We sell servo drives and motion components to builders of packaging and handling machines. They want a matching 750 W motor for the common 80 mm mounting.

We need an AC servo motor with a keyed shaft and no brake, 20,000 a year.

1. Output: 2.39 N m continuous at 3,000 rpm, 7.17 N m peak, and 5,000 rpm at light load.
2. Supply: our 220 V three-phase drive, which gives 4 A continuous and 12.6 A peak.
3. Mounting: 80 mm square flange, pilot 70 mm (0/−0.02) and 3 mm high, four M6 holes on a 90 mm circle. Customers insert ISO 4762 screws with DIN 7980 washers from the motor's side.
4. Shaft: end 35 mm ahead of the mounting face, 19 h6 over at least 25 mm, key 6 x 6 x 25, M5 thread in the end.
5. Shaft load: 335 N radial at the middle of the projecting end, and 167.5 N axial.
6. Length behind the mounting face: 120 mm at most. Only the label and cable outlets may stand outside the 80 mm square, the outlets by 20 mm at most.
7. Mass 3 kg at most with leads. Rotor inertia 1.3 kg cm² at most.
8. Continuous duty at 40 °C on an aluminium plate 250 x 250 x 6 mm, within insulation class F. IP54.
9. Smooth turning at low speed. Absolute position within one turn, 17 bits, over RS-485 at 5 V.
10. Two flying leads from our stock cable: 7.5 mm with four 0.75 mm² cores, and 6 mm screened. They end in our four-pole round plug and nine-way plug. A damaged power lead must be replaceable without opening the bearing or encoder spaces.

We have press, winding, machining, moulding and electronics lines and a toolroom. Regular suppliers cover castings, forgings, extrusions, sintered parts, sheet metal, springs, rubber, magnets, bearings, plating and paint.

## Design

**1. What the ratings ask for**

- Power: 2.39 N m × 314 rad/s = 750 W.
- The bearings will stand 72 mm apart, with the radial load 28 mm ahead of the front one. The front bearing carries 335 × 100/72 = 465 N and the rear one 335 × 28/72 = 130 N.
- The drive's current and voltage fix the winding. Inertia and length fix the rotor.

**2. Rotor diameter, between the inertia and length limits**

Torque goes with diameter squared times length. I choose 42 mm over the magnets and a 44 mm core. A solid steel cylinder of that size has about 1.05 kg cm². With shaft and rings, less the magnets' thin edges, I estimate 1.08.

- A 50 mm rotor of equal torque has about 1.08 × (50/42)² = 1.5 kg cm², over the limit.
- A 36 mm rotor needs a core of 44 × (42/36)² = 60 mm. That makes the motor 122 mm long, also over.

**3. Twelve teeth, ten poles**

A distributed winding with one slot per pole and phase needs 30 slots. On a 43 mm bore that leaves 4.5 mm for tooth and slot together, and the coil ends cross. Twelve slots with one coil round each tooth keep the coil ends 5.8 mm high.

- Each tooth has 50 turns of 0.71 mm wire, four teeth in series per phase, in star. At 0.60 T mean gap field a pole carries 0.36 mWb. The line voltage is √3 × 4.44 × 83.3 Hz × 200 × 0.933 × 0.36 mWb = 43 V per 1,000 rpm.
- That is 215 V at 5,000 rpm, just inside 220 V.
- It gives 0.71 N m/A cold and about 0.65 hot, so rated torque takes 2.39/0.65 = 3.7 A.
- The core is a one-piece ring, wound by needle. Twelve separate segments would take more copper but add twelve joints. The slots have room for 52 turns, so the ring suffices.

**4. Magnets that do not cog or fly off**

This pairing cogs 60 times a turn, every 6°. Two rows of ten magnets, 3° apart, set the two cogging waves against each other for about 1 % of the torque. Small ribs on the sheets locate the neodymium magnets. They are bonded, then wrapped in 0.15 mm glass tape, leaving 0.35 mm of air. At 5,000 rpm a magnet pulls with 4.3 g × 19.5 mm × (524 rad/s)² = 23 N. Ten of them load the band to about 11 MPa.

**5. A path out for 91 W**

Hot, the copper loses 3 × 3.7² × 1.39 Ω = 57 W. With iron, seal and bearings I estimate 91 W. The stator is shrunk into an aluminium housing, 0.1 mm tight, and potted in filled epoxy. The resin carries heat from the coil ends, closes the slots and covers the live metal inside the housing. At about 1.55 W/K for plate and motor together, the housing reaches 40 + 91/1.55 = 99 °C and the winding about 112 °C. Bare metal that hot burns at a touch, and the 80 mm square leaves no room for a shroud, so the label carries the hot-surface sign and the manual has the machine builder guard both the motor and the plate that carries its heat, without shutting off their air.

Hot aluminium grows away from the core by 75 × 11e-6 × 80 = 0.07 mm. About 0.03 mm of the nominal fit remains. The smallest sheets lose it all, so retaining compound and resin back it up.

**6. A body that clears four screw heads**

The M6 heads sit on the 90 mm circle and reach in to radius 40. The body is therefore a cross with 52 mm flats and corners cut to radius 39.7.

- A cast pot loses: 1.5° of draft over 77 mm takes 2.0 mm a side, and the wall at the corners is only 2.2 mm.
- An extruded 6063 tube has no draft. A380 castings close it at both ends: a front flange and a rear shield.
- Four M4 x 90 screws through the tube clamp all three. At 2 kN each, friction holds 8,000 × 0.15 × 0.039 = 47 N m against 7.17.
- The three aluminium pieces weigh about 0.5 kg. In steel they would add 0.9 kg and break the mass limit.

**7. One fixed bearing, one floating**

Between the bearings aluminium outgrows the steel shaft by 72 × 11e-6 × 80 = 0.06 mm, so only one bearing may be fixed.

- Front: a sealed 6204 C3 between shoulders and two circlips takes axial load both ways. Its seat is 0.015 mm tight, but the hot flange outgrows the ring by 47 × 11e-6 × 80 = 0.04 mm, so the outer ring is bonded.
- Rear: a sealed 6202 C3 slides in the shield under a wave washer of about 85 N. An O-ring in the seat stops it creeping.
- Shaft: C45, ground between centres. Bending at the front bearing is 335 × 28 / 785 mm³ = 12 MPa. In the 19 mm circlip groove it is 10 MPa, with 5 MPa of shear at peak torque. A notch factor of 3 makes that about 42 MPa together, against a fatigue limit of about 250 MPa.

**8. Reading the angle beside a hot bearing**

An optical disc wants clean air and close alignment. A 6 mm magnet on the shaft's tail and a sensor chip 1 mm away tolerate dirt. The shield reaches about 90 °C, so the chips must be of 125 °C grade. The two board screws stand 195° apart, so board and carrier fit one way only.

**9. A power lead that unplugs**

Splicing the lead to the winding would be compact, but a cut cable would scrap the stator. Instead three posts pass through a moulded block in the housing wall, and the lead plugs onto them inside a small box. The earth core is screwed to bare housing metal in the same box. A crimped ferrule, locked in a pocket, takes pull and twist on each lead.

**10. Keeping water out**

One O-ring size, 71 x 1.5, seals flange, shield and cover. Each is stretched to 73 mm, or 2.8 %. A 20 x 30 x 4 lip seal sits flush in the pilot. Each outlet has a gasket, squeezed from 1.5 to 1.2 mm by the height of its feet, and a rubber sleeve round the lead.

**Making 20,000 a year**

- Flange and shield: die-cast, then turned and drilled.
- Housing: extruded, sawn, bored, milled, anodised with its end faces and earth seat masked.
- Core sheets: progressive dies with interlocking pegs, 88 sheets in each core.
- Slot liners: cut from polyester film and folded hot.
- Insulator rings and terminal block: moulded PPS. Cover and outlets: moulded glass-filled nylon.
- Pins and posts: blanked brass, tinned.
- Coil links: a ring-shaped FR4 board, whose copper tracks are still to be laid out for the star, 12.6 A peak and the winding's heat.
- Bought: bearings, seals, circlips, magnets, key, screws, plugs.

**Assembly and service**

1. Line the core, add the insulator rings and pins, wind it, and solder on the connection ring.
2. Heat the housing and drop the stator in from the front, against its land. Press in the terminal block, solder the posts from the open rear, and pot.
3. Build the rotor on its shaft, band it and balance it, and fit the rear bearing.
4. Fit the front bearing and its circlip in the warmed flange. Press the rotor through, then add shaft circlip and lip seal.
5. Plug in and earth the power lead, then close its box.
6. Guide the rotor in on a fixture, since the magnets pull sideways. Add the shield and tighten the tie screws.
7. Fit the encoder, teach it its zero, and close the cover.

To change the power lead, open its box alone. A burnt stator is replaced with its housing, because potting rules out rewinding.

**Check against the brief**

The model does not yet have the copper tracks of the coil links or the encoder's sensor circuit. Until they are designed, torque, speed and position are missed, and the figures for them below are only what the finished circuits should give.

| Need | Verdict |
|---|---|
| 2.39 N m at 3,000 rpm | Calculated at 3.7 A of 4 A, or 3.8 A with the drag of iron, seal and bearings, 34 W / 314 rad/s = 0.11 N m; to be tested |
| 7.17 N m peak | Calculated, with a thin margin. 48 turns on each tooth would miss it by about 1 % hot even before drag, since saturation leaves them an estimated 7.1 N m at 12.6 A. With 50 turns 7.1 N m takes 12.6 × 48/50 = 12.1 A, and the spare 0.5 A must add 0.07 N m and 0.11 N m for drag, or 0.36 N m/A against 0.65 at rated load. To be confirmed by a field calculation, then tested on a hot motor, after a winding trial, since the slots hold 52 turns at best |
| 5,000 rpm | 215 V of 220 V, a thin margin; to be tested with a cold motor at the lowest mains voltage, where the drive may have to weaken the field. The winding's own drop comes on top, so the buyer must say whether the drive can do that |
| Mounting and shaft | Met; the 19 h6 length is 29 mm for the 25 asked. The M6 heads clear the body by 0.3 mm, or 0.2 mm if knurled, which the extrusion's tolerance must keep. Plain 12 mm washers do not fit |
| Shaft load | Met for strength, 42 MPa of about 250. The front bearing's rating life is (12.7/0.73)³ million turns, or 29,000 h at 3,000 rpm. It runs near 100 °C, where common nitrile seals end, so hotter-rated seals and grease must be ordered. Grease life in the hot front bearing is then to be tested |
| Length 120 mm | Met, 106 mm |
| Outlets 20 mm | Met, 15 mm |
| Mass 3 kg | Estimated 2.5 kg; to be weighed |
| Inertia 1.3 kg cm² | Met by calculation, 1.08 |
| Class F at 40 °C | Estimated 112 °C, or 115 °C with the current for drag, against 155 °C; to be tested. There is no temperature sensor, so protection rests on the drive |
| IP54 | To be tested |
| Smooth turning | To be tested |
| 17-bit position over RS-485 | Missed so far. Magnet, board and wiring are provided; the sensor circuit, with a 17-bit chip and an RS-485 driver, is still to be designed, then tested |
| Leads and lead change | Met in sizes, plugs and lead change. Heat is open: the model takes 125 °C for both leads on a 99 °C housing, and the stock cable's rating is still to be asked for. If it is too low, the cable must change |
| 20,000 a year | Not shown. The processes suit it, but cycle times, above all for needle winding, must be worked out against the lines' hours, and vacuum potting needs a line that the brief doesn't list |

design.py (build123d, millimetres) builds the pieces and their assembly, and ends with product, the parts list, where each made piece names the folder of its shop programs. Its other words: bodies: what moves as one, the first standing still; joins: how the copies of a body hold; joints: a tree, each at 0 in the pose drawn; flexible: thin and springy; cables: drawn only; order: each copy with the way it comes from, and how far; show: about six seconds of the product at work; in_place: wound, tied or threaded where it sits; yearly: how many are made in a year; spec: the ratings, loads, sizes and flows of such a product; drives: what moves each axis; tools: tool points with their payload; tolerances: datums, sizes and fits that matter, by piece. Part 1 of 2:

FILE: design.py
"""AC servo motor: 80 mm flange, 750 W, 2.39 N m at 3000 rpm, 12 slots and 10 poles, magnetic encoder, no brake.

Pieces on the motor's axis are built about Z, which points rearward; X points to the cable side and Y down.
A station (a name that ends in _AT) is a distance behind the mounting face.
"""

from math import asin, atan2, cos, degrees, radians, sin, sqrt, tan

from build123d import *


# Body
FRAME = 80
HOUSING_AT, SHIELD_AT, COVER_AT, END_AT = 8, 85, 93, 106
FLAT_W, LOBE_R, RELIEF_D, RELIEF_R = 52, 4, 79.4, 1  # cross-shaped section: the corners are open for ISO 4762 M6 screws on DIN 7980 washers
TIE_PCD, TIE_ANGLE, TIE_SCREW, TIE_L, TIE_HOLE = 84, 31.5, 4, 90, 4.5  # four screws clamp flange, housing and shield
FLUTE_FROM, FLUTE_PITCH, FLUTES, FLUTE_W, FLUTE_DEPTH = 15, 0.7, 10, 0.6, 0.06
LABEL_AT, LABEL_L, LABEL_W, LABEL_T, LABEL_R = 21, 35, 23, 0.1, 1.5
STOCK, LEAD_IN = 0.5, 0.5  # machining stock on the castings; chamfer of bores and spigots
CAST_DRAFT, CORE_DRAFT, MOULD_DRAFT, CAST_R = 1.5, 3, 1, 0.8

# Front flange: the 80 mm servo mounting face, pilot 70 h6, four M6 clearance holes on a 90 circle
CORNER_D, CORNER_R = 107, 3
PILOT_D, PILOT_H = 69.99, 3
MOUNT_PCD, MOUNT_D = 90, 6.5
RECESS_W, RECESS_DEPTH, RECESS_R = 8.2, 4.3, 1.5
POCKETS, POCKET_IN, POCKET_OUT, POCKET_RIB = 6, 19.4, 30.8, 4.6
POCKET_DEPTH, POCKET_DRAFT, POCKET_CORNER, POCKET_FLOOR_R, POCKET_RIM_R = 2.5, 10, 2, 1, 0.4
SEAL_D, SEAL_W, SEAL_LEAD_IN, SEAL_STOP_D, SEAL_STOP_W = 30, 4, 0.4, 28.6, 1  # H8 seat; the opened shaft circlip passes its stop
FLANGE_HUB_D, FLANGE_HUB_AT, FLANGE_HUB_CONE, FLANGE_RELIEF_D = 54, 21, 15, 38  # the hub's end is coned to clear the winding
RIB_T, RIB_H = 2.2, 6.5  # ribs at the back of the flange and the front of the shield

# Spigots and their O-rings, which are stretched 2.8 % and enter by a long, shallow lead-in
SPIGOT_BORE, STATOR_BORE, STOP_BORE, STOP_L, STOP_RAMP = 75.4, 75, 73.4, 1.5, 20
SPIGOT_PLAY, COVER_PLAY, SPIGOT_WALL = 0.07, 0.15, 3.2
FRONT_SPIGOT_L, REAR_SPIGOT_L, COVER_SPIGOT_L = 5, 4.2, 4.2
O_RING_D, CORD, GROOVE_DEPTH, GROOVE_W, GROOVE_FROM = 71, 1.5, 1.2, 2, 1.3
RING_LEAD_IN, RING_LEAD_ANGLE = 1.5, 20

# Bearings 6204 and 6202 (bore, outside, width, inner ring) and their retainers
FRONT_BEARING, FRONT_BEARING_AT = (20, 47, 14, 28.6), 3.5
REAR_BEARING, REAR_BEARING_AT, REAR_BALL = (15, 35, 11, 21.4), 77, 6
SEAT_TIGHT, HUB_TIGHT, REAR_SEAT_PLAY, GRIND_RELIEF = 0.01, 0.015, 0.02, 0.2  # shaft m5; flange N7, and bonded so that the ring stays fast when hot; shield H7
CREEP_GROOVE_DEPTH = 1.3  # an O-ring in the shield's seat lets the floating ring slide but not creep
BORE_CLIP_D, BORE_CLIP_T, BORE_CLIP_GROOVE = 49.5, 1.75, 1.85  # DIN 472, 47
SHAFT_CLIP_D, SHAFT_CLIP_T, SHAFT_CLIP_GROOVE = 19, 1.2, 1.3  # DIN 471, 20
WAVE_OUT, WAVE_IN, WAVE_T, WAVE_ROOM, WAVE_PRESS = 34.4, 28, 0.4, 1.5, 0.3
COLLAR_AT = FRONT_BEARING_AT + FRONT_BEARING[2]
REAR_FLOOR_AT = REAR_BEARING_AT + REAR_BEARING[2] + WAVE_ROOM
CREEP_RING_AT, CREEP_GROOVE_D = REAR_BEARING_AT + REAR_BEARING[2] / 2, REAR_BEARING[1] + 2 * CREEP_GROOVE_DEPTH

# Shaft: end 19 h6 x 35 with a DIN 6885 keyway and an M5 end thread; a 60 degree centre in each end is the datum for grinding
SHAFT_D, SHAFT_OUT, SHAFT_CHAMFER = 18.99, 35, 0.8
TRACK_D, TRACK_AT = 19.9, -4.5
KEY_W, KEY_L, KEYWAY_W, KEYWAY_DEPTH, KEY_ANGLE = 6, 25, 5.98, 3.5, 106  # keyway P9
END_THREAD, END_PITCH, END_THREAD_L, END_DRILL_L, CENTRE_D, CENTRE_ANGLE = 5, 0.8, 15, 19, 6.8, 60
COLLAR_D, CORE_SEAT_D, CORE_TIGHT, NECK_D, TAIL_D, TAIL_AT = 26, 22, 0.04, 19, 14, 91

# Stator: a needle-wound ring core, potted in the housing. 50 turns a tooth in five layers, which have room for 52; four teeth a phase in star,
# 1.01 ohm a phase. It gives 43 V per 1000 rpm and 0.71 N m/A cold, 0.65 N m/A hot. At rated load it loses about 91 W: on a 250 x 250 x 6
# aluminium plate at 40 C the housing reaches 99 C and the class F winding 112 C
CORE_AT, SHEET, SHEETS = 27, 0.5, 88
CORE_L = SHEET * SHEETS
CORE_END = CORE_AT + CORE_L
TEETH, STATOR_IN, SHRINK_FIT = 12, 43, 0.1  # about 0.03 of the fit is left with the housing at 100 C
TOOTH_W, SHOE_BACK, YOKE_IN, SLOT_R = 5.5, 22.6, 33.4, 0.5
NOTCH_R, NOTCH_DEPTH, NOTCHES = 3, 1.2, 6
PEG_D, PEG_H, STATOR_PEG_PCD, STATOR_PEGS = 1.6, 0.25, 67, 6  # half-sheared pegs interlock the stacks
DOWEL_D, DOWEL_L, DOWEL_TIGHT, DOWEL_PCD, DOWELS, DOWEL_ANGLE = 2, 2.5, 0.06, 70, 3, 45  # moulded dowels hold each insulator on the core
LINER_T, LINER_R, LINER_LIP_END, CUFF = 0.25, 0.3, 21.7, 0.8  # the lips line the slot's mouth; a cuff stands out at each end of the core
TURNS, WIRE_D, NEEDLE_GAP, COIL_BUILD = 50, 0.78, 2.2, 3.8  # a needle 1.8 wide runs between the coils
INSULATOR_D, FOOT_H, FOOT_PLAY, FOOT_LEAD_ANGLE, SADDLE_H, SADDLE_R = 72.8, 1, 0.08, 15, 2, 0.9
INNER_CHEEK_T, INNER_CHEEK_W, INNER_CHEEK_H, OUTER_CHEEK_H = 1.15, 9, 4.2, 3.8
POST_T, POST_W, POST_H, WRAP_H = 2.8, 2.4, 6, 4.9
PIN_W, PIN_HOLE, PIN_L, PIN_CHAMFER, PIN_FOOT, PIN_RADIUS, PIN_SPAN = 0.8, 1.05, 7, 0.2, 1, 34.3, 5.6  # square pins bite into round holes
RING_OUT, RING_IN, RING_T, RING_PIN_HOLE, RING_TRACK_R = 72.4, 47, 1.2, 1.5, 27
POTTING_COVER, POTTING_TO = 1, 80.4  # the least resin over live metal; round the pins it is 2 thick
HALF_PITCH = 180 / TEETH
TOOTH_ANGLES = [HALF_PITCH * (2 * k - 1) for k in range(TEETH)]
SLOT_MOUTH = NEEDLE_GAP + 2 * LINER_T
COIL_IN, COIL_OUT = SHOE_BACK + LINER_T, YOKE_IN - LINER_T  # the coil lies on the liner at tooth, shoe and yoke
LINED_W = TOOTH_W + 2 * LINER_T
RING_AT = CORE_END + POST_H

# Rotor: two rows of loaf-shaped magnets, staggered by half a cogging period, on a knurled seat; 0.35 of air over the band
POLES, STAGGER, ROTOR_CORE_D = 10, 3, 36
MAGNET_T, MAGNET_EDGE, MAGNET_ARC, BOND = 2.95, 1.2, 33, 0.05
MAGNET_L = CORE_L / 2 - 0.5  # each is bonded against its balance ring, and still goes in when the stack is half a sheet short
LOCATOR_W, LOCATOR_H = 0.8, 0.7
ROTOR_PEG_PCD, ROTOR_PEGS = 29, 5
BALANCE_T, BALANCE_PCD, BALANCE_HOLE, BAND_T = 2.5, 32, 3, 0.15
ROTOR_D = ROTOR_CORE_D + 2 * (BOND + MAGNET_T)
SEAT_AT, NECK_AT = CORE_AT - BALANCE_T, CORE_END + BALANCE_T + 1

# Rear shield, encoder and cover
SHIELD_HUB_D, SHIELD_HOLE, SHIELD_LIP_IN = 41.2, 24, 34.8
SMALL_SCREW, SMALL_HOLE, SMALL_SINK, SMALL_SINK_DEPTH = 2.5, 2.8, 5, 3
COVER_SCREW_L, ENCODER_SCREW_L, OUTLET_SCREW_L = 16, 12, 8
ENCODER_PCD, ENCODER_BOSS_D, ENCODER_BOSS_H = 46, 6, 3.5
ENCODER_ANGLES = (0, 195)  # the screws are not opposite, so carrier and board fit one way only
HUB_AF, HUB_H, HUB_PILOT_D, HUB_PILOT_L, HUB_THREAD, HUB_L = 10, 6.3, 5, 4, 4, 11
HUB_PLAY, HUB_CROWN_D, HUB_RELIEF_D, HUB_RELIEF_L, TAIL_THREAD_L, TAIL_DRILL_L = 0.02, 9.6, 3, 1.5, 13, 16
TARGET_D, TARGET_T = 6, 2.5
BOARD_D, BOARD_T, BOARD_AT = 53, 1.6, 99.5  # the sensor stands 1 mm off its magnet
CARRIER_WALL, CARRIER_PILOT_L, CARRIER_PLAY, CARRIER_GAP_W, CARRIER_LIPS, CARRIER_LIP_W = 1.5, 2, 0.15, 14, 4, 12
SOCKET, SOCKET_FROM, BOARD_PLUG = (8.25, 4.05, 4.25), 21.2, (6.25, 5.7, 3)
COVER_WALL, COVER_EDGE_R, TIE_POCKET_D, TIE_POCKET_DEPTH = 2, 1, 4.6, 10.5
COVER_ANGLE, CORING_AT, CORING_D, CORING_DEPTH = 90 - TIE_ANGLE, (37.1, 16.6), 2.4, 8
PRY_W, PRY_H = 4.5, 1.2  # two notches in the cover's rim take a screwdriver

# Cable outlets on the +X side
GASKET_T, GASKET_SQUEEZED, OUTLET_WALL = 1.5, 1.2, 1.8  # each outlet is screwed down on feet of its own, which set the squeeze
POWER_D, POWER_AT, POWER_SLEEVE, POWER_FLANGE = 7.5, 57.5, (10, 2.5), (11, 15.4)
CORE_D, CORE_BEND = 1.8, 5.5  # the power lead's cores and the radius that they bend at
BOX_AT, BOX_L, BOX_W, BOX_R, NECK_WALL = 62, 44, 29, 3.5, 1.4
BOX_SCREW_PITCH, BOX_SCREW_Y, EAR_D, EAR_H = 30, 17, 6, 4.6
BOX_TAP_DRILL, BOX_TAP_L, BOX_DRILL_L = 2.05, 4.1, 4.8  # blind holes, outside the gasket
WINDOW_AT, WINDOW_L, WINDOW_W, WINDOW_TIGHT = 78.5, 14, 4, 0.06
EARTH_AT, EARTH_Y, EARTH_SCREW, EARTH_SCREW_L, LOCK_WASHER = 45.2, 9.5, 3, 5, (6, 3.2, 0.4)  # the screw's tip stands in a notch of the core
LUG_T, LUG_L, LUG_BARREL_H = 0.8, 7.5, 1.55
FEEDBACK_D, FEEDBACK_AT, FEEDBACK_SLEEVE, FEEDBACK_PORT = 6, 99.7, (8.4, 5), (7.4, 4.8)  # the board's plug passes the port
GLAND_L, GLAND_W, GLAND_T, GLAND_NECK_H, GLAND_SCREW_Y, GLAND_FOOT_Y, FEEDBACK_FLANGE = 27, 11.6, 3.4, 11.4, 9.5, 7.1, (9, 10.6)
TAPPING_D, TAPPING_L, TAPPING_PILOT, GLAND_HOLE, GLAND_PAD_W, GLAND_PAD_L = 2.2, 8, 1.75, 2.5, 4.6, 6.8
NECK_LIP, SLEEVE_TIGHT, POWER_SLEEVE_ROOM = 1, 0.3, 3.2  # squeezed round its lead, each sleeve lengthens to fill the room between lip and ferrule
FERRULE_T, FERRULE_L, FERRULE_PLAY = 0.5, 2.5, 0.2  # each ferrule's oblong flange is shut in a pocket, against pull, push and twist

# Phase terminals: three posts 1.14 square at 3.96 pitch, the standard of such crimp plugs, lap-soldered on the connection ring
PHASE_POST_W, PHASE_PITCH, PHASE_POST_R, PHASE_TAIL_END, PHASE_GRIP, PHASE_POST_TIGHT, SOLDER_GAP = 1.14, 3.96, 1.6, 30.8, 7.5, 0.06, 0.1
PHASE_PLUG, PHASE_PLUG_AT, PHASE_PLUG_KEY, PHASE_H = (12, 12, 4.6), 77, (5, 1, 1.4), 2.8
BLOCK_SPIGOT_L, BLOCK_END, BLOCK_WALL, BLOCK_FLOOR, BLOCK_H, BLOCK_PLAY, KEEPER_H = 3, 81.8, 1.5, 0.8, 5, 0.2, 4.4
PHASE_POST_AT = RING_AT + RING_T + SOLDER_GAP + PHASE_POST_W / 2
PHASE_Y = {"W": -PHASE_PITCH, "V": 0, "U": PHASE_PITCH}
JACKET_H = PHASE_H + CORE_BEND
BOX_H = JACKET_H + FERRULE_T + OUTLET_WALL
BOX_NECK_H = JACKET_H + FERRULE_L + POWER_SLEEVE_ROOM + NECK_LIP

# Limits of the fits, under and over the diameters as drawn
PILOT_LIMITS, SHAFT_LIMITS, STATOR_LIMITS = (-0.01, 0.01), (-0.003, 0.01), (-0.045, 0.045)  # 70 0/-0.02, 19 h6, shrink fit
FRONT_SEAT_LIMITS, REAR_SEAT_LIMITS = (-0.002, 0.007), (-0.003, 0.005)  # 20 m5, 15 m5
FLANGE_BORE_LIMITS, SHIELD_BORE_LIMITS = (-0.018, 0.007), (-0.02, 0.005)  # 47 N7, 35 H7

PLUG_PLACE, PLUG_SIZE, PLUG_PITCH = (96, 232), (39, 17), 4.8
BOOT_D, BOOT_L, BOOT_TAIL_D, BOOT_TAIL_L, BOOT_LAP = 20, 32, 13, 22, 4
CAP_SIZE, CAP_LAP = (22, 20), 8
FERRITE_PLACE, FERRITE_D, FERRITE_L = (62, 256), 15, 22
ROUND_PLUG_PLACE, ROUND_PLUG_D, ROUND_PLUG_L, NUT_D, NUT_L = (-88, 265), 15, 38, 18, 15

BASE = (Align.CENTER, Align.CENTER, Align.MIN)


def polar(radius, angle):
    return radius * cos(radians(angle)), radius * sin(radians(angle))


def slope(height, angle):
    return height * tan(radians(angle))


ENCODER_SCREWS = [polar(ENCODER_PCD / 2, angle) for angle in ENCODER_ANGLES]
MOUTH_D = SPIGOT_BORE + 2 * slope(RING_LEAD_IN, RING_LEAD_ANGLE)


def section(points, rounds=(), radius=0):
    """A half section through (radius, z) points, to be revolved about Z; rounds numbers the corners that get the radius."""
    with BuildSketch(Plane.XZ) as sketch:
        Polygon(*points, align=None)
        if rounds:
            fillet([v for v in sketch.vertices() if any((Vector(v) - Vector(*points[k])).length < 1e-6 for k in rounds)], radius)
    return sketch.sketch


def ring(outside, inside, length):
    with BuildPart() as part:
        Cylinder(outside / 2, length, align=BASE)
        Cylinder(inside / 2, length, align=BASE, mode=Mode.SUBTRACT)
    return part.part


def blind_thread(d, length, drill, depth):
    """A tapped hole along +Z, with the drill's point."""
    with BuildPart() as part:
        revolve(section([(0, 0), (d / 2, 0), (d / 2, length), (drill / 2, length), (drill / 2, depth), (0, depth + slope(drill / 2, 31))]), Axis.Z)
    return part.part


def spigot_line(play, shoulder, length):
    """Outline of a spigot with its O-ring groove, from the shoulder to past the lead-in; a negative length points forward."""
    r, root, way = (SPIGOT_BORE - play) / 2, SPIGOT_BORE / 2 - GROOVE_DEPTH, 1 if length > 0 else -1
    near, far, end = shoulder + way * GROOVE_FROM, shoulder + way * (GROOVE_FROM + GROOVE_W), shoulder + length
    return [(r, shoulder), (r, near), (root, near), (root, far), (r, far), (r, end - way * LEAD_IN), (r - LEAD_IN, end)]


def body_outline():
    """The section that housing, shield and cover share."""
    with BuildSketch() as sketch:
        RectangleRounded(FRAME, FLAT_W, LOBE_R)
        RectangleRounded(FLAT_W, FRAME, LOBE_R)
        with BuildSketch(mode=Mode.PRIVATE) as corners:
            Circle(RELIEF_D / 2)
            Rectangle(FRAME * 0.9, FRAME * 0.9, mode=Mode.INTERSECT)
        add(corners.sketch)
        fillet([v for v in sketch.vertices() if abs(Vector(v).length - RELIEF_D / 2) < 1e-4], RELIEF_R)
    return sketch.sketch


# ---------------------------------------------------------------- front flange
def flange_outline():
    with BuildSketch() as sketch:
        Rectangle(FRAME, FRAME)
        Circle(CORNER_D / 2, mode=Mode.INTERSECT)
        fillet(sketch.vertices(), CORNER_R)
    return sketch.sketch


def pocket_outline():
    """One of the sector pockets in the pilot, about +X."""
    apex = POCKET_RIB / 2 / sin(radians(180 / POCKETS))
    x, y = polar(FRAME, 180 / POCKETS)
    with BuildSketch() as sketch:
        Circle(POCKET_OUT)
        Circle(POCKET_IN, mode=Mode.SUBTRACT)
        Polygon((apex, 0), (apex + x, -y), (apex + x, y), align=None, mode=Mode.INTERSECT)
        fillet([v for v in sketch.vertices() if abs(v.Y) > 1], POCKET_CORNER)
    return sketch.sketch


def recess_outline():
    """The open recess round a tie screw's head, flaring where it breaks through the +X edge."""
    x, y = polar(TIE_PCD / 2, TIE_ANGLE)
    half, mouth = RECESS_W / 2, FRAME / 2 + 0.15
    with BuildSketch() as sketch:
        with Locations((x, y)):
            Circle(half)
            Rectangle(mouth - x, RECESS_W, align=(Align.MIN, Align.CENTER))
        with Locations((mouth, y)):
            Rectangle(2, 2 * RECESS_W, align=(Align.MIN, Align.CENTER))
        fillet([v for v in sketch.vertices() if abs(v.X - mouth) < 1e-6 and abs(v.Y - y) < half + 0.1], RECESS_R)
    return sketch.sketch


def flange_casting():
    """The flange as it leaves the die, which parts at the plate's rear face."""
    parting, web, top = HOUSING_AT + STOCK, FRONT_BEARING_AT, FLANGE_HUB_AT + STOCK
    rim_in, rim_top = SPIGOT_BORE / 2 - SPIGOT_WALL, parting + FRONT_SPIGOT_L
    hub, seat, stop = FLANGE_HUB_D / 2, FRONT_BEARING[1] / 2 - 0.3, SEAL_W - PILOT_H
    with BuildPart() as part:
        extrude(Plane.XY.offset(parting) * flange_outline(), -parting - STOCK, taper=CAST_DRAFT)
        revolve(section([(0, -PILOT_H), (PILOT_D / 2 + 0.3, -PILOT_H), (PILOT_D / 2 + STOCK, -STOCK), (PILOT_D / 2 + 2, -STOCK), (0, web)],
                        (2,), CAST_R), Axis.Z)
        revolve(section([(0, web), (FRAME / 2 - 0.7, parting), (SPIGOT_BORE / 2 + STOCK, parting), (SPIGOT_BORE / 2 + 0.3, rim_top), (0, rim_top)],
                        (2,), CAST_R), Axis.Z)
        with Locations((0, 0, web)):
            Cylinder(hub + 2, top - web, align=BASE)
        with BuildPart(mode=Mode.SUBTRACT) as room:  # the room between hub and rim, crossed by ribs
            revolve(section([(hub + slope(top - web, 2), web), (rim_in - slope(rim_top - web, CORE_DRAFT), web),
                             (rim_in + slope(top + 1 - rim_top, CORE_DRAFT), top + 1), (hub - slope(1, 2), top + 1)]), Axis.Z)
            with BuildSketch(Plane.XY.offset(web - 1)):
                with PolarLocations((hub + rim_in) / 2, POCKETS, 180 / POCKETS):
                    Rectangle(rim_in - hub + 4, RIB_T + 2 * slope(RIB_H + 1, CORE_DRAFT))
            extrude(amount=RIB_H + 1, taper=CORE_DRAFT, mode=Mode.SUBTRACT)
            fillet([e for e in room.edges() if e.center().Z < web + RIB_H + 0.01], CAST_R)
        revolve(section([(0, -PILOT_H), (SEAL_D / 2 - 0.3, -PILOT_H), (SEAL_D / 2 - 0.45, stop - 0.3), (SEAL_STOP_D / 2 - 0.7, stop - 0.3),
                         (SEAL_STOP_D / 2 - 0.8, stop + SEAL_STOP_W), (FLANGE_RELIEF_D / 2 - 0.5, stop + SEAL_STOP_W), (FLANGE_RELIEF_D / 2, web + STOCK),
                         (seat - slope(top - web, CAST_DRAFT), web + STOCK), (seat, top), (0, top)], (2, 5, 7), CAST_R), Axis.Z, mode=Mode.SUBTRACT)
        with BuildPart(mode=Mode.PRIVATE) as pocket:
            extrude(Plane.XY.offset(-PILOT_H) * pocket_outline(), POCKET_DEPTH, taper=POCKET_DRAFT)
            fillet(pocket.edges().group_by(Axis.Z)[-1], POCKET_FLOOR_R)
        with PolarLocations(0, POCKETS):
            add(pocket.part, mode=Mode.SUBTRACT)
        face = part.faces().filter_by(Plane.XY).sort_by(Axis.Z)[0]
        fillet([e for w in face.inner_wires() if w.bounding_box().center().length > POCKET_IN for e in w.edges()], POCKET_RIM_R)
        with BuildPart(mode=Mode.PRIVATE) as recess:
            extrude(Plane.XY.offset(-1) * recess_outline(), RECESS_DEPTH + 1, taper=CORE_DRAFT - 0.5)
        with PolarLocations(0, 4):
            add(recess.part, mode=Mode.SUBTRACT)
        with Locations((0, 0, -STOCK)), PolarLocations(MOUNT_PCD / 2, 4, 45):
            Cone(MOUNT_D / 2 - 0.25, MOUNT_D / 2 - 0.25 - slope(parting + STOCK, CORE_DRAFT), parting + STOCK, align=BASE, mode=Mode.SUBTRACT)
    return part.part


def hub_end_line():
    """The end of the flange's bearing hub, from its bore outward."""
    crest, edge = FRONT_BEARING[1] / 2 + 2 * LEAD_IN, FLANGE_HUB_D / 2 + 1.5
    return [(crest, FLANGE_HUB_AT), (edge, FLANGE_HUB_AT - slope(edge - crest, FLANGE_HUB_CONE))]


def make_front_flange():
    pilot, seal, seat, stop = PILOT_D / 2, SEAL_D / 2, (FRONT_BEARING[1] - HUB_TIGHT) / 2, SEAL_W - PILOT_H
    spigot = spigot_line(SPIGOT_PLAY, HOUSING_AT, FRONT_SPIGOT_L)
    rim_top, clear = spigot[-1][1], SPIGOT_BORE / 2 - SPIGOT_WALL - 1
    with BuildPart() as part:
        add(flange_casting())
        revolve(section([(pilot - LEAD_IN - 1, -PILOT_H - 1), (pilot, LEAD_IN - PILOT_H), (pilot, 0), (FRAME, 0), (FRAME, -PILOT_H - 1)], (2,), 0.4),
                Axis.Z, mode=Mode.SUBTRACT)
        revolve(section([(FRAME, HOUSING_AT), *spigot, (clear, rim_top), *hub_end_line()[::-1], (0, FLANGE_HUB_AT), (0, FRAME), (FRAME, FRAME)]),
                Axis.Z, mode=Mode.SUBTRACT)
        revolve(section([(0, -PILOT_H), (seal + SEAL_LEAD_IN, -PILOT_H), (seal, SEAL_LEAD_IN - PILOT_H), (seal, stop), (SEAL_STOP_D / 2, stop), (SEAL_STOP_D / 2, FRONT_BEARING_AT),
                         (seat, FRONT_BEARING_AT), (seat, COLLAR_AT), (BORE_CLIP_D / 2, COLLAR_AT), (BORE_CLIP_D / 2, COLLAR_AT + BORE_CLIP_GROOVE),
                         (seat, COLLAR_AT + BORE_CLIP_GROOVE), (seat, FLANGE_HUB_AT - LEAD_IN), (seat + LEAD_IN, FLANGE_HUB_AT), (0, FLANGE_HUB_AT)]),
                Axis.Z, mode=Mode.SUBTRACT)
        with PolarLocations(MOUNT_PCD / 2, 4, 45):
            Cylinder(MOUNT_D / 2, HOUSING_AT, align=BASE, mode=Mode.SUBTRACT)
        with PolarLocations(TIE_PCD / 2, 4, TIE_ANGLE):
            Cylinder(TIE_HOLE / 2, HOUSING_AT, align=BASE, mode=Mode.SUBTRACT)
    return part.part


# ---------------------------------------------------------------- housing
def housing_profile():
    """The extruded section without its bore: fluted flats and four ports for the tie screws."""
    edge = FRAME / 2
    with BuildSketch() as sketch:
        add(body_outline())
        with PolarLocations(0, 4), Locations(*[(edge, side * (FLUTE_FROM + k * FLUTE_PITCH)) for side in (1, -1) for k in range(FLUTES)]):
            Polygon((-FLUTE_DEPTH, 0), (0, -FLUTE_W / 2), (0, FLUTE_W / 2), align=None, mode=Mode.SUBTRACT)
        with PolarLocations(TIE_PCD / 2, 4, TIE_ANGLE):
            Circle(TIE_HOLE / 2 + 0.1, mode=Mode.SUBTRACT)
    return sketch.sketch


def housing_bore_line():
    """Front spigot seat, stator seat, the land that stops the stator, and rear spigot seat, by stations."""
    spigot, core, land, step = SPIGOT_BORE / 2, STATOR_BORE / 2, STOP_BORE / 2, HOUSING_AT + FRONT_SPIGOT_L + 2
    ramp_end = CORE_END + STOP_L + slope(spigot - land, 90 - STOP_RAMP)
    return [(MOUTH_D / 2, HOUSING_AT), (spigot, HOUSING_AT + RING_LEAD_IN), (spigot, step), (core, step + 1), (core, CORE_END), (land, CORE_END),
            (land, CORE_END + STOP_L), (spigot, ramp_end), (spigot, SHIELD_AT - RING_LEAD_IN), (MOUTH_D / 2, SHIELD_AT)]


BOX_HOLES = [(way * BOX_SCREW_PITCH / 2, side * BOX_SCREW_Y) for way in (-1, 1) for side in (1, -1)]
BOX_SCREWS = [(BOX_AT + x, y) for x, y in BOX_HOLES]


def make_housing():
    length = SHIELD_AT - HOUSING_AT
    side = Plane((FRAME / 2, 0, -HOUSING_AT), x_dir=(0, 0, 1), z_dir=(-1, 0, 0))
    with BuildPart() as part:
        extrude(housing_profile(), length)
        revolve(section([(0, 0), *[(r, z - HOUSING_AT) for r, z in housing_bore_line()], (0, length)]), Axis.Z, mode=Mode.SUBTRACT)
        with BuildSketch(side):  # window for the terminal block and M3 hole for the earth screw, both inside the gasket
            with Locations((WINDOW_AT, 0)):
                SlotOverall(WINDOW_L, WINDOW_W, rotation=90)
            with Locations((EARTH_AT, EARTH_Y)):
                Circle(EARTH_SCREW / 2)
        extrude(amount=10, mode=Mode.SUBTRACT)
        with Locations(side), Locations(*BOX_SCREWS):
            add(blind_thread(SMALL_SCREW, BOX_TAP_L, BOX_TAP_DRILL, BOX_DRILL_L), mode=Mode.SUBTRACT)
    return part.part


def make_label():
    with BuildPart() as part:
        with BuildSketch():
            RectangleRounded(LABEL_W, LABEL_L, LABEL_R)
        extrude(amount=LABEL_T)
    return part.part


# ---------------------------------------------------------------- rear shield; z = 0 is the face that meets the housing
SHIELD_T, SHIELD_FLOOR, SHIELD_HUB_END = COVER_AT - SHIELD_AT, REAR_FLOOR_AT - SHIELD_AT, REAR_BEARING_AT - SHIELD_AT


def shield_casting():
    """The shield as it leaves the die, which parts at the plate's rear face."""
    parting, nose, floor = SHIELD_T + STOCK, SHIELD_HUB_END - STOCK, SHIELD_FLOOR
    rim_in, rim_end, hub = SPIGOT_BORE / 2 - SPIGOT_WALL, -REAR_SPIGOT_L - STOCK, SHIELD_HUB_D / 2
    lip_in, lip_top, seat = SHIELD_LIP_IN - 0.3, parting + COVER_SPIGOT_L, REAR_BEARING[1] / 2 - 0.3
    with BuildPart() as part:
        extrude(Plane.XY.offset(parting) * body_outline(), -parting - STOCK, taper=MOULD_DRAFT)
        revolve(section([(0, rim_end), (SPIGOT_BORE / 2 + 0.3, rim_end), (SPIGOT_BORE / 2 + STOCK, -STOCK), (FRAME / 2 - 1, -STOCK), (0, floor)], (2,), CAST_R), Axis.Z)
        revolve(section([(0, nose), (hub, nose), (hub + slope(floor - nose, 2), floor), (0, floor)]), Axis.Z)
        revolve(section([(lip_in - slope(COVER_SPIGOT_L, 5), parting), (lip_in - 2, parting), (lip_in, floor), (FRAME / 2 - 0.7, parting), (SPIGOT_BORE / 2 + STOCK, parting),
                         (SPIGOT_BORE / 2 + 0.3, lip_top), (lip_in, lip_top)], (0, 4), CAST_R), Axis.Z)
        with BuildPart(mode=Mode.SUBTRACT) as room:  # the room between hub and rim, crossed by ribs and the encoder's screw bosses
            revolve(section([(hub + slope(floor - nose, 2), floor), (rim_in - slope(floor - rim_end, CORE_DRAFT), floor), (rim_in, rim_end), (rim_in, nose), (hub, nose)]), Axis.Z)
            with BuildSketch(Plane.XY.offset(floor + 1)):
                with PolarLocations((hub + rim_in) / 2, 4, 45):
                    Rectangle(rim_in - hub + 4, RIB_T + 2 * slope(floor, CORE_DRAFT))
                with Locations(*ENCODER_SCREWS):
                    Circle(ENCODER_BOSS_D / 2 + slope(ENCODER_BOSS_H + 1, CORE_DRAFT))
            extrude(amount=-ENCODER_BOSS_H - 1, taper=CORE_DRAFT, mode=Mode.SUBTRACT)
            fillet([e for e in room.edges() if e.center().Z > floor - ENCODER_BOSS_H - 0.01], CAST_R)
        revolve(section([(0, nose), (seat, nose), (seat - slope(floor - nose, 2), floor - STOCK), (SHIELD_HOLE / 2 - 0.3, floor - STOCK),
                         (SHIELD_HOLE / 2 - 0.7, parting), (0, parting)], (2,), CAST_R), Axis.Z, mode=Mode.SUBTRACT)
    return part.part


def make_rear_shield():
    front = spigot_line(SPIGOT_PLAY, 0, -REAR_SPIGOT_L)
    rear = spigot_line(COVER_PLAY, SHIELD_T, COVER_SPIGOT_L)
    seat, hole, clear = (REAR_BEARING[1] + REAR_SEAT_PLAY) / 2, SHIELD_HOLE / 2, SPIGOT_BORE / 2 - SPIGOT_WALL - 1
    with BuildPart() as part:
        add(shield_casting())
        revolve(section([(FRAME, 0), *front, (clear, -REAR_SPIGOT_L), (clear, SHIELD_HUB_END), (0, SHIELD_HUB_END), (0, -FRAME), (FRAME, -FRAME)]),
                Axis.Z, mode=Mode.SUBTRACT)
        revolve(section([(FRAME, SHIELD_T), *rear, (SHIELD_LIP_IN, rear[-1][1]), (SHIELD_LIP_IN, SHIELD_T), (0, SHIELD_T), (0, FRAME), (FRAME, FRAME)], (9,), 0.4),
                Axis.Z, mode=Mode.SUBTRACT)
        revolve(section([(0, SHIELD_HUB_END), (seat + LEAD_IN, SHIELD_HUB_END), (seat, SHIELD_HUB_END + LEAD_IN), (seat, SHIELD_FLOOR), (hole, SHIELD_FLOOR),
                         (hole, SHIELD_T - LEAD_IN), (hole + LEAD_IN, SHIELD_T), (0, SHIELD_T)]), Axis.Z, mode=Mode.SUBTRACT)
        with Locations((0, 0, CREEP_RING_AT - GROOVE_W / 2 - SHIELD_AT)):
            Cylinder(CREEP_GROOVE_D / 2, GROOVE_W, align=BASE, mode=Mode.SUBTRACT)
        with PolarLocations(TIE_PCD / 2, 4, TIE_ANGLE):
            Cylinder(TIE_SCREW / 2, SHIELD_T, align=BASE, mode=Mode.SUBTRACT)
        with PolarLocations(TIE_PCD / 2, 4, COVER_ANGLE):
            Cylinder(SMALL_SCREW / 2, SHIELD_T, align=BASE, mode=Mode.SUBTRACT)
        with Locations(*ENCODER_SCREWS):
            Cylinder(SMALL_SCREW / 2, SHIELD_T, align=BASE, mode=Mode.SUBTRACT)
    return part.part


# ---------------------------------------------------------------- shaft and rotor
def shaft_line(grind=0.0):
    """The shaft's outline from its output end; grind is the stock a side on the output end, seal track and bearing seats."""
    end, track, collar, seat, neck, tail = SHAFT_D / 2 + grind, TRACK_D / 2 + grind, COLLAR_D / 2, (CORE_SEAT_D + CORE_TIGHT) / 2, NECK_D / 2, TAIL_D / 2
    front, rear = ((bearing[0] + SEAT_TIGHT) / 2 + grind for bearing in (FRONT_BEARING, REAR_BEARING))
    rear_end = REAR_BEARING_AT + REAR_BEARING[2]
    return [(SHAFT_D / 2 - SHAFT_CHAMFER, -SHAFT_OUT), (end, SHAFT_CHAMFER + grind - SHAFT_OUT), (end, TRACK_AT - 0.8), (track, TRACK_AT),
            (track, FRONT_BEARING_AT - 1), (front, FRONT_BEARING_AT - 0.5), (front, COLLAR_AT), (collar - 0.3, COLLAR_AT), (collar, COLLAR_AT + 0.3),
            (collar, SEAT_AT), (seat, SEAT_AT), (seat, NECK_AT - 1), (seat - 0.4, NECK_AT), (neck, NECK_AT), (neck, REAR_BEARING_AT), (rear, REAR_BEARING_AT),
            (rear, rear_end), (tail, rear_end + 1), (tail, TAIL_AT - 0.3), (tail - 0.3, TAIL_AT)]


def centre_depth(d):
    """How far in from the shaft's end a centre has narrowed to that diameter."""
    return slope((CENTRE_D - d) / 2, 90 - CENTRE_ANGLE / 2)


def make_shaft():
    cone = 1 / tan(radians(59))
    front, rear = (END_THREAD - END_PITCH) / 2, (HUB_THREAD - 0.7) / 2  # tap drills
    thread_end, drill_end = END_THREAD_L - SHAFT_OUT, END_DRILL_L - SHAFT_OUT
    pilot_end = TAIL_AT - HUB_PILOT_L - 1
    with BuildPart() as part:
        revolve(section([(0, -SHAFT_OUT), *shaft_line(), (0, TAIL_AT)]), Axis.Z)
        with Locations((0, 0, FRONT_BEARING_AT - SHAFT_CLIP_GROOVE)):
            add(ring(COLLAR_D, SHAFT_CLIP_D, SHAFT_CLIP_GROOVE), mode=Mode.SUBTRACT)
        for bearing, station in ((FRONT_BEARING, COLLAR_AT - SHAFT_CLIP_GROOVE), (REAR_BEARING, REAR_BEARING_AT)):
            with Locations((0, 0, station)):
                add(ring(COLLAR_D + 1, bearing[0] - 2 * GRIND_RELIEF, SHAFT_CLIP_GROOVE), mode=Mode.SUBTRACT)
        revolve(section([(0, -SHAFT_OUT), (CENTRE_D / 2, -SHAFT_OUT), (END_THREAD / 2, centre_depth(END_THREAD) - SHAFT_OUT), (END_THREAD / 2, thread_end),
                         (front, thread_end), (front, drill_end), (0, drill_end + front * cone)]), Axis.Z, mode=Mode.SUBTRACT)
        revolve(section([(0, TAIL_AT), (CENTRE_D / 2, TAIL_AT), (HUB_PILOT_D / 2, TAIL_AT - centre_depth(HUB_PILOT_D)), (HUB_PILOT_D / 2, pilot_end),
                         (HUB_THREAD / 2, pilot_end), (HUB_THREAD / 2, TAIL_AT - TAIL_THREAD_L), (rear, TAIL_AT - TAIL_THREAD_L), (rear, TAIL_AT - TAIL_DRILL_L),
                         (0, TAIL_AT - TAIL_DRILL_L - rear * cone)]), Axis.Z, mode=Mode.SUBTRACT)  # seat of the encoder hub
        with BuildSketch(Plane((SHAFT_D / 2 - KEYWAY_DEPTH, 0, -SHAFT_OUT), x_dir=(0, 0, 1), z_dir=(1, 0, 0))):
            SlotOverall(2 * KEY_L, KEYWAY_W)
        extrude(amount=KEY_W, mode=Mode.SUBTRACT)
    return part.part


def make_key():
    with BuildPart() as part:
        with BuildSketch():
            SlotOverall(KEY_L, KEY_W)
        extrude(amount=KEY_W)
        chamfer(part.edges().filter_by(Plane.XY), 0.25)
    return part.part


def lamination(outline, pcd, count, start, last):
    """A sheet with half-sheared pegs; the last of a stack has holes in their place."""
    with BuildPart() as part:
        extrude(outline, SHEET)
        with PolarLocations(pcd / 2, count, start):
            Cylinder(PEG_D / 2, SHEET if last else PEG_H, align=BASE, mode=Mode.SUBTRACT)
            if not last:
                with Locations((0, 0, SHEET)):
                    Cylinder(PEG_D / 2, PEG_H, align=BASE)
    return part.part


def rotor_outline():
    with BuildSketch() as sketch:
        Circle(ROTOR_CORE_D / 2)
        with PolarLocations(ROTOR_CORE_D / 2, POLES, 180 / POLES):
            RectangleRounded(2 * LOCATOR_H, LOCATOR_W, 0.25)
        Circle(CORE_SEAT_D / 2, mode=Mode.SUBTRACT)
    return sketch.sketch


def make_rotor_lamination():
    return lamination(rotor_outline(), ROTOR_PEG_PCD, ROTOR_PEGS, 0, False)


def make_rotor_end_lamination():
    return lamination(rotor_outline(), ROTOR_PEG_PCD, ROTOR_PEGS, 0, True)


def make_magnet():
    seat, half = ROTOR_CORE_D / 2 + BOND, MAGNET_ARC / 2
    with BuildPart() as part:
        with BuildSketch():
            with BuildLine():
                inner = ThreePointArc(polar(seat, -half), (seat, 0), polar(seat, half))
                outer = ThreePointArc(polar(seat + MAGNET_EDGE, -half), (seat + MAGNET_T, 0), polar(seat + MAGNET_EDGE, half))
                Line(inner @ 0, outer @ 0)
                Line(inner @ 1, outer @ 1)
            make_face()
        extrude(amount=MAGNET_L)
    return part.part


def make_balance_ring():
    with BuildPart() as part:
        with BuildSketch():
            Circle(ROTOR_D / 2 - BOND)
            Circle(CORE_SEAT_D / 2, mode=Mode.SUBTRACT)
            with PolarLocations(BALANCE_PCD / 2, POLES, 180 / POLES):  # these take the balancing putty
                Circle(BALANCE_HOLE / 2, mode=Mode.SUBTRACT)
        extrude(amount=BALANCE_T)
    return part.part


def make_magnet_band():
    return ring(ROTOR_D + 2 * BAND_T, ROTOR_D, CORE_L + 2 * BALANCE_T)


# ---------------------------------------------------------------- stator
def beside_slot(along, across):
    """A point given along and across a tooth, in the frame of the slot next to it, which lies about +X."""
    return tuple(Vector(along, across).rotate(Axis.Z, -HALF_PITCH))[:2]


def beside_lane(along, half_width):
    """How far from a tooth's centre line, at that distance along it, a lane down the middle of the slot begins."""
    return (along * sin(radians(HALF_PITCH)) - half_width) / cos(radians(HALF_PITCH))


def slot_line(depth=0.0, start=STATOR_IN / 2 - 1):
    """One side of a slot from its mouth to the middle of its floor, at that depth from the iron."""
    mouth, shoe, flank, yoke = SLOT_MOUTH / 2 - depth, SHOE_BACK + depth, TOOTH_W / 2 + depth, YOKE_IN - depth
    return [(start, -mouth), beside_slot(shoe, beside_lane(shoe, mouth)), beside_slot(shoe, flank), beside_slot(yoke, flank), (yoke / cos(radians(HALF_PITCH)), 0)]


def both_sides(line):
    return line + [(x, -y) for x, y in line[-2::-1]]


def stator_outline():
    with BuildSketch() as slot:
        Polygon(*both_sides(slot_line()), align=None)
        fillet(slot.vertices().filter_by_position(Axis.X, STATOR_IN / 2, FRAME), SLOT_R)
    with BuildSketch() as sketch:
        Circle((STATOR_BORE + SHRINK_FIT) / 2)
        Circle(STATOR_IN / 2, mode=Mode.SUBTRACT)
        with PolarLocations(0, TEETH):
            add(slot.sketch, mode=Mode.SUBTRACT)
        with PolarLocations(STATOR_BORE / 2 - NOTCH_DEPTH + NOTCH_R, NOTCHES, HALF_PITCH):  # the winder and the shrinking fixture clock the stack here
            Circle(NOTCH_R, mode=Mode.SUBTRACT)
        with PolarLocations(DOWEL_PCD / 2, DOWELS, DOWEL_ANGLE):
            Circle(DOWEL_D / 2, mode=Mode.SUBTRACT)
    return sketch.sketch


def make_stator_lamination():
    return lamination(stator_outline(), STATOR_PEG_PCD, STATOR_PEGS, HALF_PITCH, False)


def make_stator_end_lamination():
    return lamination(stator_outline(), STATOR_PEG_PCD, STATOR_PEGS, HALF_PITCH, True)


def liner_line(depth):
    """The slot liner's corners, at that depth from the iron."""
    return both_sides(slot_line(depth, LINER_LIP_END))


def make_slot_liner():
    """Folded into the slot's five corners, and the other way round both shoe tips."""
    tight, wide = LINER_R, LINER_R + LINER_T
    with BuildPart() as part:
        with BuildSketch():
            with BuildLine():
                FilletPolyline(*liner_line(0), radius=[tight, *[wide] * 5, tight])
                FilletPolyline(*liner_line(LINER_T), radius=[wide, *[tight] * 5, wide])
                Line(liner_line(0)[0], liner_line(LINER_T)[0])
                Line(liner_line(0)[-1], liner_line(LINER_T)[-1])
            make_face()
        extrude(amount=CORE_L + 2 * CUFF, dir=(0, 0, 1))
    return part.part


COIL_PINS = [Rot(0, 0, angle) * Pos(PIN_RADIUS, side * PIN_SPAN / 2) for angle in TOOTH_ANGLES for side in (-1, 1)]


def insulator_top():
    """What stands above the insulator's foot and shuts in the liners' cuffs: a wall round the yoke, and on each tooth a saddle, a cheek and a post for the connection ring."""
    low, foot = (Align.MIN, Align.CENTER), Plane.XY.offset(FOOT_H)
    with BuildPart() as tooth:
        with BuildSketch(Plane.YZ.offset(COIL_IN - 0.2)) as saddle:
            with Locations((0, FOOT_H)):
                Rectangle(LINED_W, SADDLE_H - FOOT_H, align=(Align.CENTER, Align.MIN))
            fillet(saddle.vertices().group_by(Axis.Y)[-1], SADDLE_R)
        extrude(amount=COIL_OUT - COIL_IN + 0.4)
        with BuildSketch(foot), Locations((COIL_IN - INNER_CHEEK_T, 0)):
            Rectangle(INNER_CHEEK_T, INNER_CHEEK_W, align=low)
        extrude(amount=INNER_CHEEK_H - FOOT_H, taper=MOULD_DRAFT)
    with BuildPart() as part:
        with BuildSketch(foot):
            Circle(INSULATOR_D / 2)
        extrude(amount=OUTER_CHEEK_H - FOOT_H, taper=MOULD_DRAFT)
        with BuildSketch(Plane.XY.offset(OUTER_CHEEK_H)):
            RegularPolygon(COIL_OUT + slope(OUTER_CHEEK_H - FOOT_H, MOULD_DRAFT), TEETH, major_radius=False)
        extrude(amount=FOOT_H - OUTER_CHEEK_H, taper=MOULD_DRAFT, mode=Mode.SUBTRACT)
        with PolarLocations(0, TEETH, HALF_PITCH):
            add(tooth.part)
        with BuildSketch(Plane.XY.offset(OUTER_CHEEK_H)), PolarLocations(COIL_OUT + 0.1, TEETH, HALF_PITCH):
            Rectangle(POST_T, POST_W, align=low)
        extrude(amount=POST_H - OUTER_CHEEK_H, taper=MOULD_DRAFT)
    return part.part


def make_tooth_insulator():
    """One ring for all twelve teeth, standing on the core's end at z = 0. Nothing of it enters the slots: its foot tapers and slips between the liners' cuffs."""
    inner, lead_in = COIL_IN - INNER_CHEEK_T, slope(FOOT_H, FOOT_LEAD_ANGLE)
    with BuildPart() as part:
        Cone(INSULATOR_D / 2 - slope(FOOT_H, CORE_DRAFT), INSULATOR_D / 2, FOOT_H, align=BASE)
        with BuildSketch():
            RegularPolygon(YOKE_IN + FOOT_PLAY + lead_in, TEETH, major_radius=False)
        extrude(amount=FOOT_H, taper=FOOT_LEAD_ANGLE, mode=Mode.SUBTRACT)
        with BuildSketch(Plane.XY.offset(FOOT_H)), PolarLocations(inner, TEETH, HALF_PITCH):
            Rectangle(YOKE_IN + 1 - inner, TOOTH_W - 2 * FOOT_PLAY, align=(Align.MIN, Align.CENTER))
        extrude(amount=-FOOT_H, taper=FOOT_LEAD_ANGLE)
        add(insulator_top())
        with Locations((0, 0, -DOWEL_L)), PolarLocations(DOWEL_PCD / 2, DOWELS, DOWEL_ANGLE):
            Cylinder((DOWEL_D + DOWEL_TIGHT) / 2, DOWEL_L, align=BASE)
        chamfer(part.edges().group_by(Axis.Z)[0], 0.3)
        with Locations((0, 0, PIN_FOOT)), Locations(*COIL_PINS):
            Cylinder(PIN_HOLE / 2, OUTER_CHEEK_H, align=BASE, mode=Mode.SUBTRACT)
    return part.part


def turn_outline(build):
    """The outline of the turns that lie that far out from the lined tooth and its saddles."""
    with BuildSketch() as sketch:
        RectangleRounded(LINED_W + 2 * build, CORE_L + 2 * (SADDLE_H + build), SADDLE_R + build)
    return sketch.sketch


COIL_STEP = (LINED_W / 2 + COIL_BUILD - beside_lane(0, NEEDLE_GAP / 2)) / tan(radians(HALF_PITCH))  # from here outward the coil has all five layers
COIL_FIRST_BUILD = beside_lane(COIL_IN, NEEDLE_GAP / 2) - LINED_W / 2


def coil_outside(over=0.0):
    """A coil without its window: it fills its half of each slot up to the needle's lane, and both ends are wrapped round their pins. over lengthens it along the tooth."""
    first = COIL_FIRST_BUILD - slope(over, HALF_PITCH)
    with BuildPart() as part:
        loft([Plane.YZ.offset(x) * turn_outline(build) for x, build in ((COIL_IN - over, first), (COIL_STEP, COIL_BUILD))], ruled=True)
        extrude(Plane.YZ.offset(COIL_STEP) * turn_outline(COIL_BUILD), COIL_OUT + over - COIL_STEP)
        with BuildSketch(Plane.XY.offset(CORE_L / 2 + WRAP_H)), Locations(*[(PIN_RADIUS, side * PIN_SPAN / 2) for side in (1, -1)]):
            RectangleRounded(PIN_W + 2 * WIRE_D + 0.1, PIN_W + 2 * WIRE_D + 0.1, WIRE_D)
        extrude(amount=WIRE_D)
    return part.part


def make_coil():
    """The winding of one tooth, about the middle of the core; its turns are one solid"""
    corner = WIRE_D / 2
    with BuildPart() as part:
        add(coil_outside())
        loft([Plane.YZ.offset(x) * turn_outline(build) for x, build in ((COIL_IN, corner), (COIL_IN + corner, 0), (COIL_OUT - corner, 0), (COIL_OUT, corner))],
             ruled=True, mode=Mode.SUBTRACT)
        with Locations(*[(PIN_RADIUS, side * PIN_SPAN / 2, CORE_L / 2 + WRAP_H) for side in (1, -1)]):
            Box(PIN_W + 0.04, PIN_W + 0.04, WIRE_D, align=BASE, mode=Mode.SUBTRACT)
    return part.part


def pin_outline():
    with BuildSketch() as sketch:
        Rectangle(PIN_W, PIN_L, align=(Align.CENTER, Align.MIN))
        chamfer(sketch.vertices(), PIN_CHAMFER)
    return sketch.sketch

def make_coil_pin():
    with BuildPart() as part:
        extrude(Plane.XZ * pin_outline(), PIN_W / 2, both=True)
    return part.part


def make_connection_ring():
    with BuildPart() as part:
        with BuildSketch():
            Circle(RING_OUT / 2)
            Circle(RING_IN / 2, mode=Mode.SUBTRACT)
            with Locations(*COIL_PINS):
                Circle(RING_PIN_HOLE / 2, mode=Mode.SUBTRACT)
        extrude(amount=RING_T)
    return part.part


INSULATOR_PLACES = [Pos(0, 0, CORE_END), Pos(0, 0, CORE_AT) * Rot(0, 0, 2 * DOWEL_ANGLE) * Rot(180, 0, 0)]


def make_potting():
    """Epoxy, poured under vacuum round a mandrel; z = 0 is the mounting face. It fills the slots, covers all live metal and ties the coil ends to the housing.
    A plug keeps it out of the earth screw's hole. What runs into the core's notches and the finest gaps is left out"""
    bore, ends = STATOR_IN / 2, CORE_AT - SADDLE_H - POTTING_COVER
    face, nose = ends - COIL_BUILD, ends - COIL_FIRST_BUILD + slope(COIL_IN - bore, HALF_PITCH)
    front = [(bore, nose), (COIL_STEP, face), (STATOR_BORE / 2, face), (STATOR_BORE / 2, CORE_AT), (INSULATOR_D / 2, CORE_AT),
             (INSULATOR_D / 2, CORE_AT - FOOT_H), (bore, CORE_AT - FOOT_H)]
    rear = [(bore, CORE_END + FOOT_H), (STOP_BORE / 2, CORE_END + FOOT_H), *housing_bore_line()[6:8], (SPIGOT_BORE / 2, POTTING_TO), (bore, POTTING_TO)]
    with BuildPart() as part:
        for line in (front, rear):
            revolve(section(line).rotate(Axis.Z, HALF_PITCH), Axis.Z)
        with BuildSketch(Plane.XY.offset(CORE_AT - FOOT_H)):
            with PolarLocations(0, TEETH):
                Polygon(*both_sides(slot_line(LINER_T)), align=None)
            with Locations(Rot(0, 0, HALF_PITCH)):
                Circle(bore, mode=Mode.SUBTRACT)
        extrude(amount=CORE_L + 2 * FOOT_H, dir=(0, 0, 1))
        with Locations(*INSULATOR_PLACES):
            add(insulator_top(), mode=Mode.SUBTRACT)
        with Locations((0, 0, CORE_AT + CORE_L / 2)), PolarLocations(0, TEETH, HALF_PITCH):
            add(coil_outside(0.1), mode=Mode.SUBTRACT)
        with Locations((0, 0, RING_AT)):
            add(ring(RING_OUT, RING_IN, RING_T), mode=Mode.SUBTRACT)
        with Locations((0, 0, CORE_END + PIN_FOOT)), Locations(*COIL_PINS):
            Box(PIN_W, PIN_W, PIN_L, align=BASE, mode=Mode.SUBTRACT)
        with Locations(*[(PHASE_TAIL_END, y, RING_AT + RING_T) for y in PHASE_Y.values()]):
            Box(FRAME / 2 - PHASE_TAIL_END, PHASE_POST_W, PHASE_POST_W + SOLDER_GAP, align=(Align.MIN, Align.CENTER, Align.MIN), mode=Mode.SUBTRACT)
        with BuildSketch(Plane.YZ.offset(FRAME / 2)), Locations((0, WINDOW_AT)):
            SlotOverall(WINDOW_L, WINDOW_W)
        extrude(amount=-BLOCK_SPIGOT_L, mode=Mode.SUBTRACT)
    return part.part


def phase_post_outline():
    """y = 0 is the housing's face and X runs rearward: its tail reaches in to the connection ring, and its other leg points forward into the plug."""
    half, tail, tip = PHASE_POST_W / 2, PHASE_TAIL_END - FRAME / 2, PHASE_PLUG_AT - PHASE_GRIP - PHASE_POST_AT
    with BuildSketch() as sketch:
        with BuildLine():
            outer = FilletPolyline((half, tail), (half, PHASE_H + half), (tip, PHASE_H + half), radius=PHASE_POST_R + half)
            inner = FilletPolyline((-half, tail), (-half, PHASE_H - half), (tip, PHASE_H - half), radius=PHASE_POST_R - half)
            Line(outer @ 0, inner @ 0)
            Line(outer @ 1, inner @ 1)
        make_face()
        chamfer(sketch.vertices().group_by(Axis.X)[0] + sketch.vertices().group_by(Axis.Y)[0], PIN_CHAMFER)
    return sketch.sketch


def make_phase_post():
    with BuildPart() as part:
        extrude(Plane.XZ * phase_post_outline(), PHASE_POST_W / 2, both=True)
    return part.part


def make_terminal_block():
    """z = 0 is the housing's face and x = 0 the window's middle. Its spigot shuts the window and carries the posts, and its floor keeps plug and cores off the housing.
    Two rails guide the plug, one of them cut down for the plug's key, and end in pillars under the ferrule's flange."""
    inside, low = PHASE_PLUG[1] / 2 + BLOCK_PLAY, (Align.MIN, Align.CENTER)
    width, head, end, front = 2 * (inside + BLOCK_WALL), PHASE_PLUG_AT - WINDOW_AT, BLOCK_END - WINDOW_AT, POWER_AT - POWER_FLANGE[0] / 2 - WINDOW_AT
    pillar_end, sill, keyway = front + POWER_FLANGE[0], PHASE_H - PHASE_POST_R, PHASE_H - PHASE_PLUG_KEY[2] / 2 - BLOCK_PLAY
    walls = [(front, pillar_end, BLOCK_WALL, side * (inside + BLOCK_WALL / 2), JACKET_H) for side in (1, -1)] + [
        (front, end, BLOCK_WALL, -inside - BLOCK_WALL / 2, BLOCK_H), (front, end, BLOCK_WALL, inside + BLOCK_WALL / 2, keyway),
        (end - BLOCK_WALL, end, width, 0, BLOCK_H), (head, end, width, 0, sill), (front + 3, end, width, 0, BLOCK_FLOOR)]
    with BuildPart() as part:
        for start, stop, across, y, height in walls:
            with BuildSketch(), Locations((start, y)):
                Rectangle(stop - start, across, align=low)
            extrude(amount=height, taper=MOULD_DRAFT)
        with BuildSketch():
            SlotOverall(WINDOW_L + WINDOW_TIGHT, WINDOW_W + WINDOW_TIGHT, rotation=90)
        extrude(amount=-BLOCK_SPIGOT_L)
        chamfer(part.edges().group_by(Axis.Z)[0], 0.3)
        with Locations(*[(PHASE_POST_AT - WINDOW_AT, y, -BLOCK_SPIGOT_L) for y in PHASE_Y.values()]):
            Box(PHASE_POST_W - PHASE_POST_TIGHT, PHASE_POST_W - PHASE_POST_TIGHT, BLOCK_SPIGOT_L + sill, align=BASE, mode=Mode.SUBTRACT)
    return part.part


# ---------------------------------------------------------------- encoder
def make_encoder_hub():
    """A hexagon with the magnet's pocket, centred by a pilot and screwed into the shaft with thread-locker; z = 0 is the shaft's end."""
    pilot, thread, relief, pocket = (HUB_PILOT_D - HUB_PLAY) / 2, HUB_THREAD / 2, HUB_RELIEF_D / 2, (TARGET_D + BOND) / 2
    with BuildPart() as part:
        with BuildSketch():
            RegularPolygon(HUB_AF / 2, 6, major_radius=False)
        extrude(amount=HUB_H)
        revolve(section([(0, 0), (pilot, 0), (pilot, 0.3 - HUB_PILOT_L), (pilot - 0.3, -HUB_PILOT_L), (relief, -HUB_PILOT_L), (relief, -HUB_PILOT_L - HUB_RELIEF_L),
                         (thread, -HUB_PILOT_L - HUB_RELIEF_L), (thread, LEAD_IN - HUB_L), (thread - LEAD_IN, -HUB_L), (0, -HUB_L)]), Axis.Z)
        revolve(section([(0, HUB_H - TARGET_T), (pocket, HUB_H - TARGET_T), (pocket, HUB_H - 0.3), (pocket + 0.3, HUB_H), (0, HUB_H)]), Axis.Z, mode=Mode.SUBTRACT)
        revolve(section([(HUB_CROWN_D / 2, HUB_H), (HUB_AF, HUB_H), (HUB_AF, HUB_H - slope(HUB_AF - HUB_CROWN_D / 2, 30))]), Axis.Z, mode=Mode.SUBTRACT)
    return part.part


def make_encoder_carrier():
    """Stands on the shield at z = 0, centred by its pilot. The board rests on wall and posts, between four lips; the wall is open at the socket."""
    seat, wall = BOARD_AT - COVER_AT, CARRIER_WALL
    lip, pilot, top = BOARD_D / 2 + 0.1, (SHIELD_HOLE - CARRIER_PLAY) / 2, BOARD_AT - COVER_AT + BOARD_T + 0.4
    lean = slope(top, MOULD_DRAFT)
    with BuildPart() as part:
        revolve(section([(pilot - wall, -CARRIER_PILOT_L), (pilot - 0.3, -CARRIER_PILOT_L), (pilot, 0.3 - CARRIER_PILOT_L), (pilot, 0), (lip + wall - 0.3 + lean, 0),
                         (lip + wall - 0.3, top), (lip + 0.1, top), (lip, seat), (lip - 1, seat), (lip - 1 - lean, wall), (pilot - wall + 0.1, wall)]), Axis.Z)
        with BuildSketch(Plane.XY.offset(top)):
            with PolarLocations(lip, CARRIER_LIPS):
                Rectangle(CARRIER_LIP_W, 2 * lip * sin(radians(45)) - CARRIER_LIP_W)
        extrude(amount=seat - top, mode=Mode.SUBTRACT)
        with BuildSketch(Plane.XY.offset(seat)):
            with Locations((0, lip)):
                Rectangle(CARRIER_GAP_W, CARRIER_GAP_W)
        extrude(amount=wall - seat, taper=MOULD_DRAFT, mode=Mode.SUBTRACT)
        with Locations((0, 0, wall)), Locations(*ENCODER_SCREWS):
            Cone(ENCODER_BOSS_D / 2 + 0.1, ENCODER_BOSS_D / 2, seat - wall, align=BASE)
        with Locations(*ENCODER_SCREWS):
            Cone(SMALL_HOLE / 2, SMALL_HOLE / 2 + 0.1, seat, align=BASE, mode=Mode.SUBTRACT)
    return part.part


BOARD_SCREWS = [(x, -y) for x, y in ENCODER_SCREWS]


def make_encoder_board():
    """Its parts stand on the upper face, which is turned toward the magnet."""
    with BuildPart() as part:
        with BuildSketch():
            Circle(BOARD_D / 2)
            with Locations(*BOARD_SCREWS):
                Circle(SMALL_HOLE / 2, mode=Mode.SUBTRACT)
        extrude(amount=BOARD_T)
    return part.part
